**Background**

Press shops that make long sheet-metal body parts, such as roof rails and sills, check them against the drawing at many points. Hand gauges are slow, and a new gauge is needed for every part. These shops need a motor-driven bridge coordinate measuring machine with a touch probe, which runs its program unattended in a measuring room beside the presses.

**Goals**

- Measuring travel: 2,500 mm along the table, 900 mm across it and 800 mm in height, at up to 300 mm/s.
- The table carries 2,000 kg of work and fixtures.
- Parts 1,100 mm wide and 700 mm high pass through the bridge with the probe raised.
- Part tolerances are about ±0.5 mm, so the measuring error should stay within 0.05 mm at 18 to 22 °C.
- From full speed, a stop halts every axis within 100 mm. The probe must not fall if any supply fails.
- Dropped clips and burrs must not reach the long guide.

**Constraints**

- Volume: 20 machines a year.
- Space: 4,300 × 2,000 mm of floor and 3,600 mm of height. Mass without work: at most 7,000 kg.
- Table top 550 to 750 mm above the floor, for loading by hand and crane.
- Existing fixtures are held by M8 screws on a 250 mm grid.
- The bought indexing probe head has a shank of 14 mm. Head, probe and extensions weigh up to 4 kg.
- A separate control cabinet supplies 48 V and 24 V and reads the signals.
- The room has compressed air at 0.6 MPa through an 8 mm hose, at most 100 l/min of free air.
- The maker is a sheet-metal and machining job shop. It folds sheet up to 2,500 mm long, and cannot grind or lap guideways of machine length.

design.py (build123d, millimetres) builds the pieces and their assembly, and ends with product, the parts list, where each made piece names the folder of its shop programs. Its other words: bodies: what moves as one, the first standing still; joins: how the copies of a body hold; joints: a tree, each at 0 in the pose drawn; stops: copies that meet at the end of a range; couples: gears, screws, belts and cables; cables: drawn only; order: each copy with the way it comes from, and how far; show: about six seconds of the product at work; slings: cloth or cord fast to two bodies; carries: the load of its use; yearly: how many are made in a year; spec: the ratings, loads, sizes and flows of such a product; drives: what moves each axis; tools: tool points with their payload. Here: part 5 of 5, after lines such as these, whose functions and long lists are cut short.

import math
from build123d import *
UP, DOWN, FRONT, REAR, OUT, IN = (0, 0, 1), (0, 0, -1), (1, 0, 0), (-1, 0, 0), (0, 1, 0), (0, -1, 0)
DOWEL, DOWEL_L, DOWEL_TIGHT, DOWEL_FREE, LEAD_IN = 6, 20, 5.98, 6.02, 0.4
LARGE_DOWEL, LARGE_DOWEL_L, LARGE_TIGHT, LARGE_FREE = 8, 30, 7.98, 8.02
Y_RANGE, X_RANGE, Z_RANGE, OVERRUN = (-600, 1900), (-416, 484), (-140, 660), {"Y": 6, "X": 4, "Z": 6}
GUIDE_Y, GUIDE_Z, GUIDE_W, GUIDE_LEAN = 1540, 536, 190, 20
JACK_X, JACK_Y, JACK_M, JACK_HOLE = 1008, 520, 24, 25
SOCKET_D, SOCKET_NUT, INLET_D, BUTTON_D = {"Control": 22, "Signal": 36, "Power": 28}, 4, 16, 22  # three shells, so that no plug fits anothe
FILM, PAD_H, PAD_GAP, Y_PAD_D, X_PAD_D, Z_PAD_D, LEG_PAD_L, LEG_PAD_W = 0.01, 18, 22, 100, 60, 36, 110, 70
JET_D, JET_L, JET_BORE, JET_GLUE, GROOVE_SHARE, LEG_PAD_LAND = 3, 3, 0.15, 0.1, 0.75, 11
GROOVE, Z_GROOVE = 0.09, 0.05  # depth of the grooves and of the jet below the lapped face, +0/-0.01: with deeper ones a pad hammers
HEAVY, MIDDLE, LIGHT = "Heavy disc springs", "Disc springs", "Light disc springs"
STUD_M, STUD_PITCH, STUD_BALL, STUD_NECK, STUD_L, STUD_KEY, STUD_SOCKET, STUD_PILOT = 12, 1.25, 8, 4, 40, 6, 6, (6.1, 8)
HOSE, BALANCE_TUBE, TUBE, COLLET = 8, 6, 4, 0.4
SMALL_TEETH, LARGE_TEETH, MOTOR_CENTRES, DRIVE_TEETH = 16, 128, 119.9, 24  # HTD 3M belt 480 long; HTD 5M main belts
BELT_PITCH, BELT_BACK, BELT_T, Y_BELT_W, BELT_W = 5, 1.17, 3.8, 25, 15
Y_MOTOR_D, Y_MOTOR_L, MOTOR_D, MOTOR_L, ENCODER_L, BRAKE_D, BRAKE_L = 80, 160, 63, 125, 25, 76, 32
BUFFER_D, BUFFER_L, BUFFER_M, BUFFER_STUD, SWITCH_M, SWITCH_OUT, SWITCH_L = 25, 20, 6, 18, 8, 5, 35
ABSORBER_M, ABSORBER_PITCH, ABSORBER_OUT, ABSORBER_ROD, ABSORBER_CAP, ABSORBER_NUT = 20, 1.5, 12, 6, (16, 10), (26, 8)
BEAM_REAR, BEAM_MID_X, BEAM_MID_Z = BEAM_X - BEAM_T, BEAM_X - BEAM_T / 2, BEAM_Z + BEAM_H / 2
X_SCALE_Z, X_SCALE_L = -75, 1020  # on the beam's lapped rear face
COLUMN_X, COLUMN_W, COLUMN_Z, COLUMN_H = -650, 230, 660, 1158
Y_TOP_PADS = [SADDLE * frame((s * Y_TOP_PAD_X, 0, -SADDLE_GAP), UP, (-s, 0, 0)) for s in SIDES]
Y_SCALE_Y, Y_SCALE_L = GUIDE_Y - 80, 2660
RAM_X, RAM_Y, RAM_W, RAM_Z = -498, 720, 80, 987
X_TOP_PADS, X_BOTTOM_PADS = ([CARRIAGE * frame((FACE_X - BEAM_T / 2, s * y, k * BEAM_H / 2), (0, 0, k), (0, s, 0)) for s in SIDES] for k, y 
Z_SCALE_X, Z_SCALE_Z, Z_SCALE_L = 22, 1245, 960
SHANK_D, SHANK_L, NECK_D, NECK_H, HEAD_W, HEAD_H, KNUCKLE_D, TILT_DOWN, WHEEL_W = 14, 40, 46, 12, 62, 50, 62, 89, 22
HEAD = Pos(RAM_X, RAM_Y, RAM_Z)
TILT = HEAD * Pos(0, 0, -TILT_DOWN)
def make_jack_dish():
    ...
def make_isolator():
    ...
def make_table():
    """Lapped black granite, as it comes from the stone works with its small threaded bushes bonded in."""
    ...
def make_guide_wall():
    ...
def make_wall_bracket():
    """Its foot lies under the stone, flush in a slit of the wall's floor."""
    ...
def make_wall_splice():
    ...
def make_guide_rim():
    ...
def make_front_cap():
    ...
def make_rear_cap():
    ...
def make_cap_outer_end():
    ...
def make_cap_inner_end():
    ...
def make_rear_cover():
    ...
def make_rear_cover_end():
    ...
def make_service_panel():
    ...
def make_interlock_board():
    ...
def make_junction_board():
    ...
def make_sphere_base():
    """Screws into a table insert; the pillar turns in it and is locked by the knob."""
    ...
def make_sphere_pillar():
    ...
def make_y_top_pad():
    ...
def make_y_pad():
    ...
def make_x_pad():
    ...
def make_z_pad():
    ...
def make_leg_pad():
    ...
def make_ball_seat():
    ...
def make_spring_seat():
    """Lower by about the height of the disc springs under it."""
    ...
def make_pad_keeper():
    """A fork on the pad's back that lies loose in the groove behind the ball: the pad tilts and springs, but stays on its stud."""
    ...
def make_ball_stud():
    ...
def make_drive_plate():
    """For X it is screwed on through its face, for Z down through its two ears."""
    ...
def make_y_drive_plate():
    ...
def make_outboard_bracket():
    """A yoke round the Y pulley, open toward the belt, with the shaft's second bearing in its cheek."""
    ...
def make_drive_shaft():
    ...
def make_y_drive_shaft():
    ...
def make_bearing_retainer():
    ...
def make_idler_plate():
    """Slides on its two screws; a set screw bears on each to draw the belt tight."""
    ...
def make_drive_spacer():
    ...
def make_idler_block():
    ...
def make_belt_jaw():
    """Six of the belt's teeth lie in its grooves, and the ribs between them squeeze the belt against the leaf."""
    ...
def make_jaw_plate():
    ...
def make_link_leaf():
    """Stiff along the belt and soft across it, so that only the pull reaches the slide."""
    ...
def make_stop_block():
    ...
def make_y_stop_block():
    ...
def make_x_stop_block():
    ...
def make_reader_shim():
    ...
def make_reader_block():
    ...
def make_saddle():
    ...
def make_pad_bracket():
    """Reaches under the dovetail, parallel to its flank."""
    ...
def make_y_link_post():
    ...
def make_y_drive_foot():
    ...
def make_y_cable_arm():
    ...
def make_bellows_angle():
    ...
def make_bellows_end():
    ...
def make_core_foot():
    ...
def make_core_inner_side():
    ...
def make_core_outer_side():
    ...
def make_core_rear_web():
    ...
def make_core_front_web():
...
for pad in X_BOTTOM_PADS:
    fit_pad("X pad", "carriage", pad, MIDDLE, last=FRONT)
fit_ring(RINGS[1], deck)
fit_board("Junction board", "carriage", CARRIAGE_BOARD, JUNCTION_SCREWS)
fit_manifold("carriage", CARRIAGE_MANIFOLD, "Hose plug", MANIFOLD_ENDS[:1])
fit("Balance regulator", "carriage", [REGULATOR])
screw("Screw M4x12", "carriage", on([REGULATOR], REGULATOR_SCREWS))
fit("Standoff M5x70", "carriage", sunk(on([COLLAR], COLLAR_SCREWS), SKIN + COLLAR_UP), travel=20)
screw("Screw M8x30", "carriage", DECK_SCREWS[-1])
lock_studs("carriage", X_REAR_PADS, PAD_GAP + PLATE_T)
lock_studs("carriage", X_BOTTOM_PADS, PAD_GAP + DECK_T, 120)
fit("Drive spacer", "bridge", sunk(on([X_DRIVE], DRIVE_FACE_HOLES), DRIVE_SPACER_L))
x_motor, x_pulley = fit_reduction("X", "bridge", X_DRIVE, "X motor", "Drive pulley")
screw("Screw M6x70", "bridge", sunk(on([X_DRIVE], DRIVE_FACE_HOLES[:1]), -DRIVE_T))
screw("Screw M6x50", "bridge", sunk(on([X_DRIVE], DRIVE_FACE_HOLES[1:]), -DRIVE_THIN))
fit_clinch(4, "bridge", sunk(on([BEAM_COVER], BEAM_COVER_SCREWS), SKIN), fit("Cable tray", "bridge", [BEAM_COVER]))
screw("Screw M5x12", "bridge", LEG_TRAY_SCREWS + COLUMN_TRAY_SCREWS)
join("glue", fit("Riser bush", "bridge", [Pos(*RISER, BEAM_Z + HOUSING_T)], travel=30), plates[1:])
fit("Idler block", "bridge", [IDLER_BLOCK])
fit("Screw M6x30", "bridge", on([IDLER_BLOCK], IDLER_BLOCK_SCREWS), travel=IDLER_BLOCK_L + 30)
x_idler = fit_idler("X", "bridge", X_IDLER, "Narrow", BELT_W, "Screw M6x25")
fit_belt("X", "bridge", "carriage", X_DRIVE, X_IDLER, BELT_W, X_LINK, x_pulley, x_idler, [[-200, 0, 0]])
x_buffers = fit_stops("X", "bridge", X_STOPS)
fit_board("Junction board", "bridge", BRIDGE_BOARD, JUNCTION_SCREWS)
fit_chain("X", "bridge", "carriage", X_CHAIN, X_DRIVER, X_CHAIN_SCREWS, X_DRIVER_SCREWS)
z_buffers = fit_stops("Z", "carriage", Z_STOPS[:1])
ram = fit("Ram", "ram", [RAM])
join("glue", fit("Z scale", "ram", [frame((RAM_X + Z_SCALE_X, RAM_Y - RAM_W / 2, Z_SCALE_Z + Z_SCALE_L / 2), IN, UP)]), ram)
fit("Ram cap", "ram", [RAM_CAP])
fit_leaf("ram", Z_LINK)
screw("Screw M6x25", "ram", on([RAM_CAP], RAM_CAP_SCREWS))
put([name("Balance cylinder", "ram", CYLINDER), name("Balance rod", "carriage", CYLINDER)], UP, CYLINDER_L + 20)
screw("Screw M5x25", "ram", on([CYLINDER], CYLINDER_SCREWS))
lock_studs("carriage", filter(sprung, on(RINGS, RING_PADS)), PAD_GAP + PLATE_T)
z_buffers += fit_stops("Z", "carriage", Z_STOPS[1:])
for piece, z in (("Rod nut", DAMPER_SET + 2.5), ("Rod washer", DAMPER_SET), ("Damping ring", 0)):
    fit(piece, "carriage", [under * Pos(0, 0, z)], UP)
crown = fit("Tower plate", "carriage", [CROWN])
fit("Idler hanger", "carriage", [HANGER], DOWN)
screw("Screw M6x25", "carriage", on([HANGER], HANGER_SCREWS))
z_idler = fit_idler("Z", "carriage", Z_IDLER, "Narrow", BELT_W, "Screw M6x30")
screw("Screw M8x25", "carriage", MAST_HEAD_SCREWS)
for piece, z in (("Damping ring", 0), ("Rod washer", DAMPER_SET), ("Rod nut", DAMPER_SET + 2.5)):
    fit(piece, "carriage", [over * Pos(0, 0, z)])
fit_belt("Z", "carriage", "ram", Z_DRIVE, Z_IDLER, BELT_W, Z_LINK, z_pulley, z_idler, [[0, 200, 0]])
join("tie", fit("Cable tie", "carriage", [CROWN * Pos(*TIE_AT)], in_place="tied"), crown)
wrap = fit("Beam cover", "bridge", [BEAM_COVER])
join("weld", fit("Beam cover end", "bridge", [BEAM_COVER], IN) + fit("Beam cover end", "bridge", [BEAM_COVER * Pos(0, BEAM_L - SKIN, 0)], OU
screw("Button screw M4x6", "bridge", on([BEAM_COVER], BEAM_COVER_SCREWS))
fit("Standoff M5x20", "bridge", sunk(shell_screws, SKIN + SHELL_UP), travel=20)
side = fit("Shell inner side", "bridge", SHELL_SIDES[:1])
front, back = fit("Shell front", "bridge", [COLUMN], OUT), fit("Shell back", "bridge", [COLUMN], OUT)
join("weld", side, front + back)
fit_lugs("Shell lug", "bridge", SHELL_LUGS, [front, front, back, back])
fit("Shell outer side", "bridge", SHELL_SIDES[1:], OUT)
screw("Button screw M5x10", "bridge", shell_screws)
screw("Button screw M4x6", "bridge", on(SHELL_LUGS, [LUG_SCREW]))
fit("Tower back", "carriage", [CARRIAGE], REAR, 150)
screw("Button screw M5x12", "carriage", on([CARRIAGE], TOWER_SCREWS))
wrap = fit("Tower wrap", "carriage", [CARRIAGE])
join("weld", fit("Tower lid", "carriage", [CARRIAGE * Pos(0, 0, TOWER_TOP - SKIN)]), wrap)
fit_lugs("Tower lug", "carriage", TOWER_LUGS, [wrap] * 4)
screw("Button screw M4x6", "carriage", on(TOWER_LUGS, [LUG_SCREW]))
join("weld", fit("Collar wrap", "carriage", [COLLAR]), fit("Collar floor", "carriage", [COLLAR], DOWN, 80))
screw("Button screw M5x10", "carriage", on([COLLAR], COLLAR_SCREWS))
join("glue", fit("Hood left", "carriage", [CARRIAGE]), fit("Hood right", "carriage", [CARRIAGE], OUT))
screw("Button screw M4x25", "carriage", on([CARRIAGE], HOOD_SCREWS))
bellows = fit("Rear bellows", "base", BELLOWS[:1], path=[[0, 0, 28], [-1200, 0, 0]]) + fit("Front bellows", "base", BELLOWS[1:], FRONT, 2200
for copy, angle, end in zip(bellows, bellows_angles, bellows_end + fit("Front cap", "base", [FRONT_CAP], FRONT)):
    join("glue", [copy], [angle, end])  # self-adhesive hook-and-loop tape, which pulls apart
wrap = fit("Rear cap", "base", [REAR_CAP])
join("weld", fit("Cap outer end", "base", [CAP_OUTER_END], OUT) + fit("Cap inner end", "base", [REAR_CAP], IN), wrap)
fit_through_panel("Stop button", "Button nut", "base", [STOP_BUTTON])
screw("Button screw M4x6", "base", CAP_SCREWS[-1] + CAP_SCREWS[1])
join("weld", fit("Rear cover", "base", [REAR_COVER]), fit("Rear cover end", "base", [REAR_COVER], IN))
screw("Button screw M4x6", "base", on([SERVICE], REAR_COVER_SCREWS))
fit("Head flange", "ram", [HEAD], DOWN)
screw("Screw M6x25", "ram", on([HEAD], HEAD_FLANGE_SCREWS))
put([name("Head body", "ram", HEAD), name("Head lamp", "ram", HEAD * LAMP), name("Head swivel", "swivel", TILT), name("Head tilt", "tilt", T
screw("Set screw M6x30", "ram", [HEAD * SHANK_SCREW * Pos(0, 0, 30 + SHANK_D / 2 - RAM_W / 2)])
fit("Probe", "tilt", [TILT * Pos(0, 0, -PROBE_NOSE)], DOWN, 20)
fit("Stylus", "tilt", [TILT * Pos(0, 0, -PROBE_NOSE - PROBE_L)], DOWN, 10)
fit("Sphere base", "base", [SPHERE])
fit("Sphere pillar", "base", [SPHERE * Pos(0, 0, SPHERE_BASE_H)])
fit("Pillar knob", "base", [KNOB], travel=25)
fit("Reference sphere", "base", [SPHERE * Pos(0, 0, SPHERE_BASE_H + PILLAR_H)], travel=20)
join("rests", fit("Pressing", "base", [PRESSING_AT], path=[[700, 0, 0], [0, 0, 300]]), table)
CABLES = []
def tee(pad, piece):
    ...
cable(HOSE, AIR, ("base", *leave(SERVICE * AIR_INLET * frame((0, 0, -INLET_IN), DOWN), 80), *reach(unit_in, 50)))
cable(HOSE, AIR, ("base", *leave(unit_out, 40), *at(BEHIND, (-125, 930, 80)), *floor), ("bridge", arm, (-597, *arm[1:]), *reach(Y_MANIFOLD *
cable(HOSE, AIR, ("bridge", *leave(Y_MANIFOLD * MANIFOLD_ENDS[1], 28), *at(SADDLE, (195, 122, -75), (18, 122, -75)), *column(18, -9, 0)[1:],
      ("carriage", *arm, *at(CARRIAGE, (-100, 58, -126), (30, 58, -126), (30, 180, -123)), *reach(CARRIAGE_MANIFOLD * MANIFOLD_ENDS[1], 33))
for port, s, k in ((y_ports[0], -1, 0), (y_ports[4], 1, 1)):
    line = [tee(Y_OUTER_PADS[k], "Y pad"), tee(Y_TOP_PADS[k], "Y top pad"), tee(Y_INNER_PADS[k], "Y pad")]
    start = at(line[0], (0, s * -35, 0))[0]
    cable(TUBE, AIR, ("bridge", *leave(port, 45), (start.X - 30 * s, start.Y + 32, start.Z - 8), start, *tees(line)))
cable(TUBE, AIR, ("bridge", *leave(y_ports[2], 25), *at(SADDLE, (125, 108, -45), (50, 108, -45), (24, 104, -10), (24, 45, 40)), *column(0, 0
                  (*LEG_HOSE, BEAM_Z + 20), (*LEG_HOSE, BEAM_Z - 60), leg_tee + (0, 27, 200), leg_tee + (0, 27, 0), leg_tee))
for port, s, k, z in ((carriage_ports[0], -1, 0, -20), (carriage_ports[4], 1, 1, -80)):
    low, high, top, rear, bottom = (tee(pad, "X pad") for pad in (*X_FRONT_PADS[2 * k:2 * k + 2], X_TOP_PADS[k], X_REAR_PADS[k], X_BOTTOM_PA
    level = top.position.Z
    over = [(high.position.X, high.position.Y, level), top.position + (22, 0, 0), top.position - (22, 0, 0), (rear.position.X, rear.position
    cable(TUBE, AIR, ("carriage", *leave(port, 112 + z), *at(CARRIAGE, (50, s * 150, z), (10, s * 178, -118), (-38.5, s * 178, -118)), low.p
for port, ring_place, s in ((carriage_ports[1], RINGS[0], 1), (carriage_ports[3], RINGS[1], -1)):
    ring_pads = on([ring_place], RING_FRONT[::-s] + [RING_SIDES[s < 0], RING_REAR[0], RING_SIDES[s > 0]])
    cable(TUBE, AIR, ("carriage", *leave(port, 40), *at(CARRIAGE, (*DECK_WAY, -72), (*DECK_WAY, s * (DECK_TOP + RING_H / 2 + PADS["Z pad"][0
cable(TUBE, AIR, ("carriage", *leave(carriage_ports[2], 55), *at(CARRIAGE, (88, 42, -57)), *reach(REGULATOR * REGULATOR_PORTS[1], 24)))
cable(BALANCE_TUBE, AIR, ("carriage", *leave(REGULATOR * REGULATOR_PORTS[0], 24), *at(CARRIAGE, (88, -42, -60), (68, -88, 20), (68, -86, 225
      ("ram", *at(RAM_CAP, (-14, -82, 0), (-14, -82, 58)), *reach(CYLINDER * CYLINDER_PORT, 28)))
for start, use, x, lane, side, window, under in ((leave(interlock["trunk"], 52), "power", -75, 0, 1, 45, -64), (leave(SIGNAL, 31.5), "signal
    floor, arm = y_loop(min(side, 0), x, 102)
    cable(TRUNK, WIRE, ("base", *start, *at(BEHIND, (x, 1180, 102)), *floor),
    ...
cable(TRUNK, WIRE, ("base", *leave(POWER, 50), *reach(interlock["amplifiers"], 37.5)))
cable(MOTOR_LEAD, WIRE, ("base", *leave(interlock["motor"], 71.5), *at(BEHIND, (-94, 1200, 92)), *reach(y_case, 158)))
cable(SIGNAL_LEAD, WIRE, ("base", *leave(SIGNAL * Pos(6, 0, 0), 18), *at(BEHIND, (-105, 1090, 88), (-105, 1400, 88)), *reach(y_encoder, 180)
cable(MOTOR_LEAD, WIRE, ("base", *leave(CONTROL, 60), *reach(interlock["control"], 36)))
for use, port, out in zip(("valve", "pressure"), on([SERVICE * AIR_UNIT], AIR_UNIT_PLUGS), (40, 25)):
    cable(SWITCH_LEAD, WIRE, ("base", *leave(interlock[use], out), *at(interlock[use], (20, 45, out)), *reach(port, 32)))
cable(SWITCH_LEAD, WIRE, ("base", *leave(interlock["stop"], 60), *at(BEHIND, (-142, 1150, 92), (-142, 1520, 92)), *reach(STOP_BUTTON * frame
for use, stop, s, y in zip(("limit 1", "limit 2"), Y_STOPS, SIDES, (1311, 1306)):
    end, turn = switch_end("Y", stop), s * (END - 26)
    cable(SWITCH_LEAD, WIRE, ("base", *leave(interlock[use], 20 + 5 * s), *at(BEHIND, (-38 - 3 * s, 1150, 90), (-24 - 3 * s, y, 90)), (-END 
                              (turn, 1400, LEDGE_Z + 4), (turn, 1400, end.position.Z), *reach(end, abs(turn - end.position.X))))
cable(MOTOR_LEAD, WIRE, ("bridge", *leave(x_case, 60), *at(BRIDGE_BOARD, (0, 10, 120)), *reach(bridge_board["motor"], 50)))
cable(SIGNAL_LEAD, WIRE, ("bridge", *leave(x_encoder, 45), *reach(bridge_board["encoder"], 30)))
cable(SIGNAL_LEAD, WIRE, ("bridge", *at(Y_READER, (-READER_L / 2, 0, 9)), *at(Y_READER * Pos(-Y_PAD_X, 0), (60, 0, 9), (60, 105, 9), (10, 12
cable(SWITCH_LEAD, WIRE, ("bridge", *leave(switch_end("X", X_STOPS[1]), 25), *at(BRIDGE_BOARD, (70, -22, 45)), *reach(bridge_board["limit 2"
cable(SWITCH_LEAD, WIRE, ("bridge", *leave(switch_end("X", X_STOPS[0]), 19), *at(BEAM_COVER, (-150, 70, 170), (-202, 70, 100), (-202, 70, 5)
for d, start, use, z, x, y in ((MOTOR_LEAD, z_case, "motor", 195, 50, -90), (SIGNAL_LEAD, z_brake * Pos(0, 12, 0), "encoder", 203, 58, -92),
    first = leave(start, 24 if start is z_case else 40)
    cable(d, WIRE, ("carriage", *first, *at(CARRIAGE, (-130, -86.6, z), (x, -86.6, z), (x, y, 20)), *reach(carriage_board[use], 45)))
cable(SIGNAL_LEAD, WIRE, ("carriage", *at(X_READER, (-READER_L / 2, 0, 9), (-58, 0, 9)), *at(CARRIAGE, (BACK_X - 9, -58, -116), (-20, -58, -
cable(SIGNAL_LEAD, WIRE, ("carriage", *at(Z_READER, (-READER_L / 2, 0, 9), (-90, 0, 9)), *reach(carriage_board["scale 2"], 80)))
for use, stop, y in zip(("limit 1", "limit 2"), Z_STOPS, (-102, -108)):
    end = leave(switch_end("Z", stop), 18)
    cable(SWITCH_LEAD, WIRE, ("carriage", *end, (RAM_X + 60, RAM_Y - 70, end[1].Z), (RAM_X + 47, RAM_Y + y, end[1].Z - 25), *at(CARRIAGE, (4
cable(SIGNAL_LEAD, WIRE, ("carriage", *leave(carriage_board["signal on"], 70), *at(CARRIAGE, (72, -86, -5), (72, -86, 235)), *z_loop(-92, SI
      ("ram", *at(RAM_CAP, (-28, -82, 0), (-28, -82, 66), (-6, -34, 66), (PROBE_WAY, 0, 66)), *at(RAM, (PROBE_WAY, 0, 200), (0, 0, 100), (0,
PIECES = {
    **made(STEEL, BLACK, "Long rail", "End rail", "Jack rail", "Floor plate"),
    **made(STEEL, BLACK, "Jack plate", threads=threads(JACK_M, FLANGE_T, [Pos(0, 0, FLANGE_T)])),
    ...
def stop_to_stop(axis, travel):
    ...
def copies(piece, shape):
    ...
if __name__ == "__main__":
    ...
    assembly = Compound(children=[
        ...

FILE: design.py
        *copies("Jack nut", make_nut(JACK_M, 36, 21.5)),  # Jack nut
        *copies("Jack dish", make_jack_dish()),  # Jack dish
        *copies("Isolator", make_isolator()),  # Isolator
        *copies("Table", make_table()),  # Table
        *copies("Table insert", make_table_insert()),  # Table insert
        *copies("Y scale", make_scale(Y_SCALE_L)),  # Y scale
        *copies("Saddle", make_saddle()),  # Saddle
        *copies("Ball stud", make_ball_stud()),  # Ball stud
        *copies("Stud nut", make_nut(STUD_M, 18, 6)),  # Stud nut
        *copies("Y pad", make_y_pad()),  # Y pad
        *copies("Y top pad", make_y_top_pad()),  # Y top pad
        *copies("Jet", make_jet()),  # Jet
        *copies("Ball seat", make_ball_seat()),  # Ball seat
        *copies("Spring seat", make_spring_seat()),  # Spring seat
        *copies("Pad keeper", make_pad_keeper()),  # Pad keeper
        *copies("Air tee", make_air_tee()),  # Air tee
        *copies("Reader shim", make_reader_shim()),  # Reader shim
        *copies("Reader block", make_reader_block()),  # Reader block
        *copies("Read head", make_read_head()),  # Read head
        *copies("Manifold", make_manifold()),  # Manifold
        *copies("Tube plug", make_blanking_plug(TUBE)),  # Tube plug
        *copies("Pad bracket", make_pad_bracket()),  # Pad bracket
        *copies("Heavy disc springs", make_spring_stack(HEAVY)),  # Heavy disc springs
        *copies("Y link post", make_y_link_post()),  # Y link post
        *copies("Link leaf", make_link_leaf()),  # Link leaf
        *copies("Y cable arm", make_y_cable_arm()),  # Y cable arm
        *copies("Bellows angle", make_bellows_angle()),  # Bellows angle
        *copies("Stop block", make_stop_block()),  # Stop block
        *copies("Buffer", make_buffer()),  # Buffer
        *copies("Y stop block", make_y_stop_block()),  # Y stop block
        *copies("Y shock absorber", make_shock_absorber("Y")),  # Y shock absorber
        *copies("Y absorber rod", make_absorber_rod("Y")),  # Y absorber rod
        *copies("X stop block", make_x_stop_block()),  # X stop block
        *copies("X shock absorber", make_shock_absorber("X")),  # X shock absorber
        *copies("X absorber rod", make_absorber_rod("X")),  # X absorber rod
        *copies("Absorber nut", make_nut(ABSORBER_M, *ABSORBER_NUT)),  # Absorber nut
        *copies("Limit switch", make_switch()),  # Limit switch
        *copies("Switch nut", make_nut(SWITCH_M, 13, 4)),  # Switch nut
        *copies("Drive plate", make_drive_plate()),  # Drive plate
        *copies("Drive shaft", make_drive_shaft()),  # Drive shaft
        *copies("Bearing inner ring", make_bearing_inner()),  # Bearing inner ring
        *copies("Bearing outer ring", make_bearing_outer()),  # Bearing outer ring
        *copies("Y drive plate", make_y_drive_plate()),  # Y drive plate
        *copies("Y drive shaft", make_y_drive_shaft()),  # Y drive shaft
        *copies("Outboard bracket", make_outboard_bracket()),  # Outboard bracket
        *copies("Outboard bearing inner ring", make_outboard_inner()),  # Outboard bearing inner ring
        *copies("Outboard bearing outer ring", make_outboard_outer()),  # Outboard bearing outer ring
        *copies("Bearing retainer", make_bearing_retainer()),  # Bearing retainer
        *copies("Key", make_key()),  # Key
        *copies("Wide drive pulley", make_drive_pulley(Y_BELT_W)),  # Wide drive pulley
        *copies("Large pulley", make_large_pulley()),  # Large pulley
        *copies("Y motor case", make_motor(Y_MOTOR_D, Y_MOTOR_L)),  # Y motor case
        *copies("Y motor rotor", make_rotor(Y_MOTOR_D, Y_MOTOR_L)),  # Y motor rotor
        *copies("Motor pulley", make_pinion()),  # Motor pulley
        *copies("Reduction belt", make_belt(3, BELT_W, LARGE_TEETH, SMALL_TEETH, MOTOR_CENTRES)),  # Reduction belt
        *copies("Y drive foot", make_y_drive_foot()),  # Y drive foot
        *copies("Idler plate", make_idler_plate()),  # Idler plate
        *copies("Wide idler wheel", make_idler_wheel(Y_BELT_W)),  # Wide idler wheel
        *copies("Wide idler sleeve", make_idler_sleeve(Y_BELT_W)),  # Wide idler sleeve
        *copies("Y belt", make_y_belt()),  # Y belt
        *copies("Belt jaw", make_belt_jaw()),  # Belt jaw
        *copies("Jaw plate", make_jaw_plate()),  # Jaw plate
        *copies("Service panel", make_service_panel()),  # Service panel
        *copies("Clinch nut M4", make_clinch_nut(4)),  # Clinch nut M4
        *copies("Clinch nut M3", make_clinch_nut(3)),  # Clinch nut M3
        *copies("Power socket", make_socket("Power")),  # Power socket
        *copies("Power socket nut", make_nut(SOCKET_D["Power"], 34, SOCKET_NUT)),  # Power socket nut
        *copies("Signal socket", make_socket("Signal")),  # Signal socket
        *copies("Signal socket nut", make_nut(SOCKET_D["Signal"], 41, SOCKET_NUT)),  # Signal socket nut
        *copies("Control socket", make_socket("Control")),  # Control socket
        *copies("Control socket nut", make_nut(SOCKET_D["Control"], 27, SOCKET_NUT)),  # Control socket nut
        *copies("Air inlet", make_air_inlet()),  # Air inlet
        *copies("Inlet nut", make_nut(INLET_D, 19, SOCKET_NUT)),  # Inlet nut
        *copies("Interlock board", make_interlock_board()),  # Interlock board
        *copies("Air unit", make_air_unit()),  # Air unit
        *copies("Bellows end", make_bellows_end()),  # Bellows end
        *copies("Core foot", make_core_foot()),  # Core foot
        *copies("Core inner side", make_core_inner_side()),  # Core inner side
        *copies("Core rear web", make_core_rear_web()),  # Core rear web
        *copies("Core front web", make_core_front_web()),  # Core front web
        *copies("Core outer side", make_core_outer_side()),  # Core outer side
        *copies("Core head", make_core_head()),  # Core head
        *copies("Guide rim", make_guide_rim()),  # Guide rim
        *copies("Y cable chain", make_y_cable_chain()),  # Y cable chain
        *copies("Y chain driver", make_chain_driver()),  # Y chain driver
        *copies("Guide wall", make_guide_wall()),  # Guide wall
        *copies("Wall bracket", make_wall_bracket()),  # Wall bracket
        *copies("Wall splice", make_wall_splice()),  # Wall splice
        *copies("Leg", make_leg()),  # Leg
        *copies("Leg head", make_leg_head()),  # Leg head
        *copies("Leg foot", make_leg_foot()),  # Leg foot
        *copies("Leg pad", make_leg_pad()),  # Leg pad
        *copies("Hole plug", make_hole_plug()),  # Hole plug
        *copies("Riser bush", make_riser_bush()),  # Riser bush
        *copies("Beam", make_beam()),  # Beam
        *copies("Beam washer", make_beam_washer()),  # Beam washer
        *copies("Top deck", make_top_deck()),  # Top deck
        *copies("Dowel", make_dowel(DOWEL, DOWEL_L)),  # Dowel
        *copies("Large dowel", make_dowel(LARGE_DOWEL, LARGE_DOWEL_L)),  # Large dowel
        *copies("Ram ring", make_ram_ring()),  # Ram ring
        *copies("Z pad", make_z_pad()),  # Z pad
        *copies("Light disc springs", make_spring_stack(LIGHT)),  # Light disc springs
        *copies("Rear mast", make_rear_mast()),  # Rear mast
        *copies("Front mast", make_front_mast()),  # Front mast

        *copies("Z reader angle", make_z_reader_angle()),  # Z reader angle
        *copies("Front plate", make_front_plate()),  # Front plate
        *copies("X pad", make_x_pad()),  # X pad
        *copies("Rear plate", make_rear_plate()),  # Rear plate
        *copies("X link post", make_x_link_post()),  # X link post
        *copies("X cable arm", make_x_cable_arm()),  # X cable arm
        *copies("Drive pulley", make_drive_pulley(BELT_W)),  # Drive pulley
        *copies("Z motor case", make_motor(MOTOR_D, MOTOR_L)),  # Z motor case
        *copies("Z motor rotor", make_rotor(MOTOR_D, MOTOR_L)),  # Z motor rotor
        *copies("Z brake", make_brake()),  # Z brake
        *copies("Bottom deck", make_bottom_deck()),  # Bottom deck
        *copies("Disc springs", make_spring_stack(MIDDLE)),  # Disc springs
        *copies("Junction board", make_junction_board()),  # Junction board
        *copies("Hose plug", make_blanking_plug(HOSE)),  # Hose plug
        *copies("Balance regulator", make_regulator()),  # Balance regulator
        *copies("Scale strip", make_scale_strip()),  # Scale strip
        *copies("X scale", make_scale(X_SCALE_L)),  # X scale
        *copies("Drive spacer", make_drive_spacer()),  # Drive spacer
        *copies("X motor case", make_motor(MOTOR_D, MOTOR_L)),  # X motor case
        *copies("X motor rotor", make_rotor(MOTOR_D, MOTOR_L)),  # X motor rotor
        *copies("Idler block", make_idler_block()),  # Idler block
        *copies("Narrow idler wheel", make_idler_wheel(BELT_W)),  # Narrow idler wheel
        *copies("Narrow idler sleeve", make_idler_sleeve(BELT_W)),  # Narrow idler sleeve
        *copies("X belt", make_x_belt()),  # X belt
        *copies("X cable chain", make_x_cable_chain()),  # X cable chain
        *copies("X chain driver", make_chain_driver()),  # X chain driver
        *copies("Ram", make_ram()),  # Ram
        *copies("Z scale", make_scale(Z_SCALE_L)),  # Z scale
        *copies("Ram cap", make_ram_cap()),  # Ram cap
        *copies("Balance cylinder", make_cylinder()),  # Balance cylinder
        *copies("Balance rod", make_cylinder_rod()),  # Balance rod
        *copies("Rod nut", make_lock_nut()),  # Rod nut
        *copies("Rod washer", make_large_washer()),  # Rod washer
        *copies("Damping ring", make_damping_ring()),  # Damping ring
        *copies("Tower plate", make_tower_plate()),  # Tower plate
        *copies("Idler hanger", make_idler_hanger()),  # Idler hanger
        *copies("Z belt", make_z_belt()),  # Z belt
        *copies("Cable tie", make_cable_tie()),  # Cable tie
        *copies("Cable tray", make_cable_tray()),  # Cable tray
        *copies("Beam cover", make_beam_cover()),  # Beam cover
        *copies("Beam cover end", make_beam_cover_end()),  # Beam cover end
        *copies("Shell inner side", make_shell_inner_side()),  # Shell inner side
        *copies("Shell front", make_shell_front()),  # Shell front
        *copies("Shell back", make_shell_back()),  # Shell back
        *copies("Shell lug", make_shell_lug()),  # Shell lug
        *copies("Shell outer side", make_shell_outer_side()),  # Shell outer side
        *copies("Tower back", make_tower_back()),  # Tower back
        *copies("Tower wrap", make_tower_wrap()),  # Tower wrap
        *copies("Tower lid", make_tower_lid()),  # Tower lid
        *copies("Tower lug", make_tower_lug()),  # Tower lug
        *copies("Collar wrap", make_collar_wrap()),  # Collar wrap
        *copies("Collar floor", make_collar_floor()),  # Collar floor
        *copies("Hood left", make_hood_left()),  # Hood left
        *copies("Hood right", make_hood_right()),  # Hood right
        *copies("Rear bellows", make_bellows(BELLOWS_SPANS[0])),  # Rear bellows
        *copies("Front bellows", make_bellows(BELLOWS_SPANS[1])),  # Front bellows
        *copies("Front cap", make_front_cap()),  # Front cap
        *copies("Rear cap", make_rear_cap()),  # Rear cap
        *copies("Cap outer end", make_cap_outer_end()),  # Cap outer end
        *copies("Cap inner end", make_cap_inner_end()),  # Cap inner end
        *copies("Stop button", make_stop_button()),  # Stop button
        *copies("Button nut", make_button_nut()),  # Button nut
        *copies("Rear cover", make_rear_cover()),  # Rear cover
        *copies("Rear cover end", make_rear_cover_end()),  # Rear cover end
        *copies("Head flange", make_head_flange()),  # Head flange
        *copies("Head body", make_head_body()),  # Head body
        *copies("Head lamp", make_head_lamp()),  # Head lamp
        *copies("Head swivel", make_head_swivel()),  # Head swivel
        *copies("Head tilt", make_head_tilt()),  # Head tilt
        *copies("Probe", make_probe()),  # Probe
        *copies("Stylus", make_stylus()),  # Stylus
        *copies("Sphere base", make_sphere_base()),  # Sphere base
        *copies("Sphere pillar", make_sphere_pillar()),  # Sphere pillar
        *copies("Pillar knob", make_knob()),  # Pillar knob
        *copies("Reference sphere", make_reference_sphere()),  # Reference sphere
        *copies("Pressing", make_pressing()),  # Pressing
        *copies("Black screw M5x10", make_button_screw(5, 10)),  # Black screw M5x10
        *copies("Button screw M3x6", make_button_screw(3, 6)),  # Button screw M3x6
        *copies("Button screw M4x6", make_button_screw(4, 6)),  # Button screw M4x6
        *copies("Button screw M4x25", make_button_screw(4, 25)),  # Button screw M4x25
        *copies("Button screw M5x10", make_button_screw(5, 10)),  # Button screw M5x10
        *copies("Button screw M5x12", make_button_screw(5, 12)),  # Button screw M5x12
        *copies("Jack bolt M24x100", make_jack_bolt(100)),  # Jack bolt M24x100
        *copies("Jack bolt M24x120", make_jack_bolt(120)),  # Jack bolt M24x120
        *copies("Screw M3x6", make_cap_screw(3, 6)),  # Screw M3x6
        *copies("Screw M3x10", make_cap_screw(3, 10)),  # Screw M3x10
        *copies("Screw M3x30", make_cap_screw(3, 30)),  # Screw M3x30
        *copies("Screw M3x40", make_cap_screw(3, 40)),  # Screw M3x40
        *copies("Screw M4x10", make_cap_screw(4, 10)),  # Screw M4x10
        *copies("Screw M4x12", make_cap_screw(4, 12)),  # Screw M4x12
        *copies("Screw M4x16", make_cap_screw(4, 16)),  # Screw M4x16
        *copies("Screw M4x30", make_cap_screw(4, 30)),  # Screw M4x30
        *copies("Screw M5x10", make_cap_screw(5, 10)),  # Screw M5x10
        *copies("Screw M5x12", make_cap_screw(5, 12)),  # Screw M5x12
        *copies("Screw M5x16", make_cap_screw(5, 16)),  # Screw M5x16
        *copies("Screw M5x20", make_cap_screw(5, 20)),  # Screw M5x20
        *copies("Screw M5x25", make_cap_screw(5, 25)),  # Screw M5x25
        *copies("Screw M5x75", make_cap_screw(5, 75)),  # Screw M5x75
        *copies("Screw M6x25", make_cap_screw(6, 25)),  # Screw M6x25
        *copies("Screw M6x30", make_cap_screw(6, 30)),  # Screw M6x30
        *copies("Screw M6x45", make_cap_screw(6, 45)),  # Screw M6x45
        *copies("Screw M6x50", make_cap_screw(6, 50)),  # Screw M6x50
        *copies("Screw M6x60", make_cap_screw(6, 60)),  # Screw M6x60
        *copies("Screw M6x70", make_cap_screw(6, 70)),  # Screw M6x70
        *copies("Screw M8x25", make_cap_screw(8, 25)),  # Screw M8x25
        *copies("Screw M8x30", make_cap_screw(8, 30)),  # Screw M8x30
        *copies("Screw M8x35", make_cap_screw(8, 35)),  # Screw M8x35
        *copies("Screw M8x45", make_cap_screw(8, 45)),  # Screw M8x45
        *copies("Screw M10x50", make_cap_screw(10, 50)),  # Screw M10x50
        *copies("Screw M12x45", make_cap_screw(12, 45)),  # Screw M12x45
        *copies("Screw M12x200", make_cap_screw(12, 200)),  # Screw M12x200
        *copies("Set screw M3x5", make_set_screw(3, 5)),  # Set screw M3x5
        *copies("Set screw M5x5", make_set_screw(5, 5)),  # Set screw M5x5
        *copies("Set screw M5x20", make_set_screw(5, 20)),  # Set screw M5x20
        *copies("Set screw M6x30", make_set_screw(6, 30)),  # Set screw M6x30
        *copies("Standoff M3x10", make_standoff(3, 10)),  # Standoff M3x10
        *copies("Standoff M5x20", make_standoff(5, 20)),  # Standoff M5x20
        *copies("Standoff M5x70", make_standoff(5, 70)),  # Standoff M5x70
    ])

product = {
    "name": "Bridge coordinate measuring machine 900 x 2500 x 800",
    "yearly": 20,
    "pieces": PIECES,
    "bodies": BODIES,
    "joins": JOINS,
    "joints": [
        {"name": "Y", "type": "slide", "on": "base", "moves": "bridge", "at": [COLUMN_X, GUIDE_Y, GUIDE_Z], "axis": FRONT, "range": stop_to_stop("Y", Y_RANGE)},
        {"name": "X", "type": "slide", "on": "bridge", "moves": "carriage", "at": [BEAM_MID_X, RAM_Y, BEAM_MID_Z], "axis": OUT, "range": stop_to_stop("X", X_RANGE)},
        {"name": "Z", "type": "slide", "on": "carriage", "moves": "ram", "at": [RAM_X, RAM_Y, BEAM_MID_Z], "axis": UP, "range": stop_to_stop("Z", Z_RANGE)},
        {"name": "swivel", "type": "hinge", "on": "ram", "moves": "swivel", "at": [RAM_X, RAM_Y, RAM_Z - NECK_H - HEAD_H], "axis": UP, "range": [-180, 180]},
        {"name": "tilt", "type": "hinge", "on": "swivel", "moves": "tilt", "at": list(TILT.position), "axis": IN, "range": [0, 105]},
        *JOINTS],
    "stops": [{"joint": joint, "at": end, "between": [striker, buffer]} for joint, travel, striker, buffers in (
        ("Y", Y_RANGE, "Saddle-1", y_buffers), ("X", X_RANGE, "Rear plate-1", x_buffers), ("Z", Z_RANGE, "Ram cap-1", z_buffers)) for end, buffer in zip(stop_to_stop(joint, travel), buffers)],
    "couples": COUPLES,
    # Forces: the motor's torque x 8 x 0.95 on the drive pulley's radius of 19.1. X and Z peak at three times the rated current, Y at twice, which its belts bear.
    "drives": [{"joint": "Y", "by": y_motor, "rated": 300, "peak": 600, "speed": 300},
               {"joint": "X", "by": x_motor, "rated": 105, "peak": 320, "speed": 300},
               {"joint": "Z", "by": z_motor, "rated": 105, "peak": 320, "speed": 300, "brake": True},
               {"joint": "swivel", "by": ["Head body-1", "Head swivel-1"], "rated": 0.45, "peak": 0.45, "speed": 90, "brake": True},
               {"joint": "tilt", "by": ["Head swivel-1", "Head tilt-1"], "rated": 0.45, "peak": 0.45, "speed": 90, "brake": True}],
    "tools": [{"on": "Head flange-1", "at": list(HEAD.position), "payload_kg": 4}],
    "slings": [[copy, "base", "bridge"] for copy in bellows],
    # The controller stands in a cabinet of its own, with the operator's hand box on a lead, and feeds three sockets of different sizes: power, signal and control.
    # Rail 48 V, 10.4 A peak, from the Y amplifier: power socket (25 A), interlock board (16 A), 2 x 1.5 mm2 screened, Y motor (5.2 A rated).
    # Rails 24 V, 15 A peak each, from the X and Z amplifiers: power socket, interlock board, screened power trunk (4 x 1.5 + 2 x 0.5 mm2), junction boards, X and Z motors (4.9 A rated).
    # Rail 24 V, 2 A, from the cabinet: control socket, interlock board (fused). It feeds the air valve, which stays open so that nothing grounds while it moves, the Y limit switches and the relays.
    # Two stop channels run through the buttons on the hand box, the cabinet and the rear cap to the force-guided relays K1 and K2.
    # These hold themselves, and pull in only by the start button and only if both had dropped. Their ENABLE holds the amplifiers' enable inputs and contactor, K5 and K6.
    # The pressure switch feeds the first channel and K2's coil: low air drops both relays, and the start button works again once the air is back.
    # On a stop the amplifiers block at once; K5 and K6 then throw the Y motor onto 0.68 ohm and short the X motor, which halts bridge and carriage from 300 mm/s in about 55 and 45.
    # The Z brake (24 V, 0.62 A, power trunk; holds 840 N) lifts only on ENABLE and K4, which the controller closes once the Z amplifier holds the ram and the balance cylinder has filled.
    # Rail 24 V, 0.5 A, from the counter card: signal socket, signal trunk (25 twisted pairs, screened), junction boards; each makes its own 5 V for its encoder and read heads.
    # The Y encoder has its own lead and 5 V from the signal socket. All read heads and encoders send RS-422 pairs, which end on 120 ohm at the counter card; screens are earthed there.
    # Limit switches: Y to the interlock board and control socket; X and Z to their junction boards and the signal trunk.
    # Rail 12 V, 0.5 A, from the head's controller: signal trunk, carriage board, head cable down the ram, to the head's two motors; the probe's contact returns the same way.
    # Air 0.5 MPa: inlet, service unit, two manifolds, 27 pads that take 1 l/min each. The regulator sets 0.29 MPa on the cylinder's 691 mm2, which bears the ram's 202 N
    # (0.35 MPa with 4 kg), and feeds it 49 l/min at full speed.
    "cables": CABLES,
    "order": ORDER,
    "carries": [{"on": ["Table-1"], "newtons": 20000}],

    "spec": {"size": [3850, 1770, 3210], "grams": 5_600_000,  # the mass is an estimate
             "volts": 48,
             "flows": [{"of": "air", "bar": 5, "in": list((tee(pad, piece) * Pos(0, 0, -4)).position), "out": list((pad * Pos(0, 0, FILM + GROOVE / 2)).position), "bore": JET_BORE}
                       for pad, piece in ((Y_TOP_PADS[0], "Y top pad"), (X_TOP_PADS[0], "X pad"))]},
    "show": [{"move": {"X": -90, "Z": 20}, "seconds": 0.4}, {"move": {"Z": -8.5}, "seconds": 0.3},
             {"move": {"Y": 450, "X": 300, "Z": 420}, "seconds": 1.5}, {"move": {"Y": 900, "X": -140, "Z": 200, "swivel": 90, "tilt": 90}, "seconds": 1.5},
             {"move": {"Y": 1298, "Z": -82}, "seconds": 1.4}, {"move": {"X": -101}, "seconds": 0.4}, {"move": {"X": -140, "Z": 0}, "seconds": 0.5}],
}
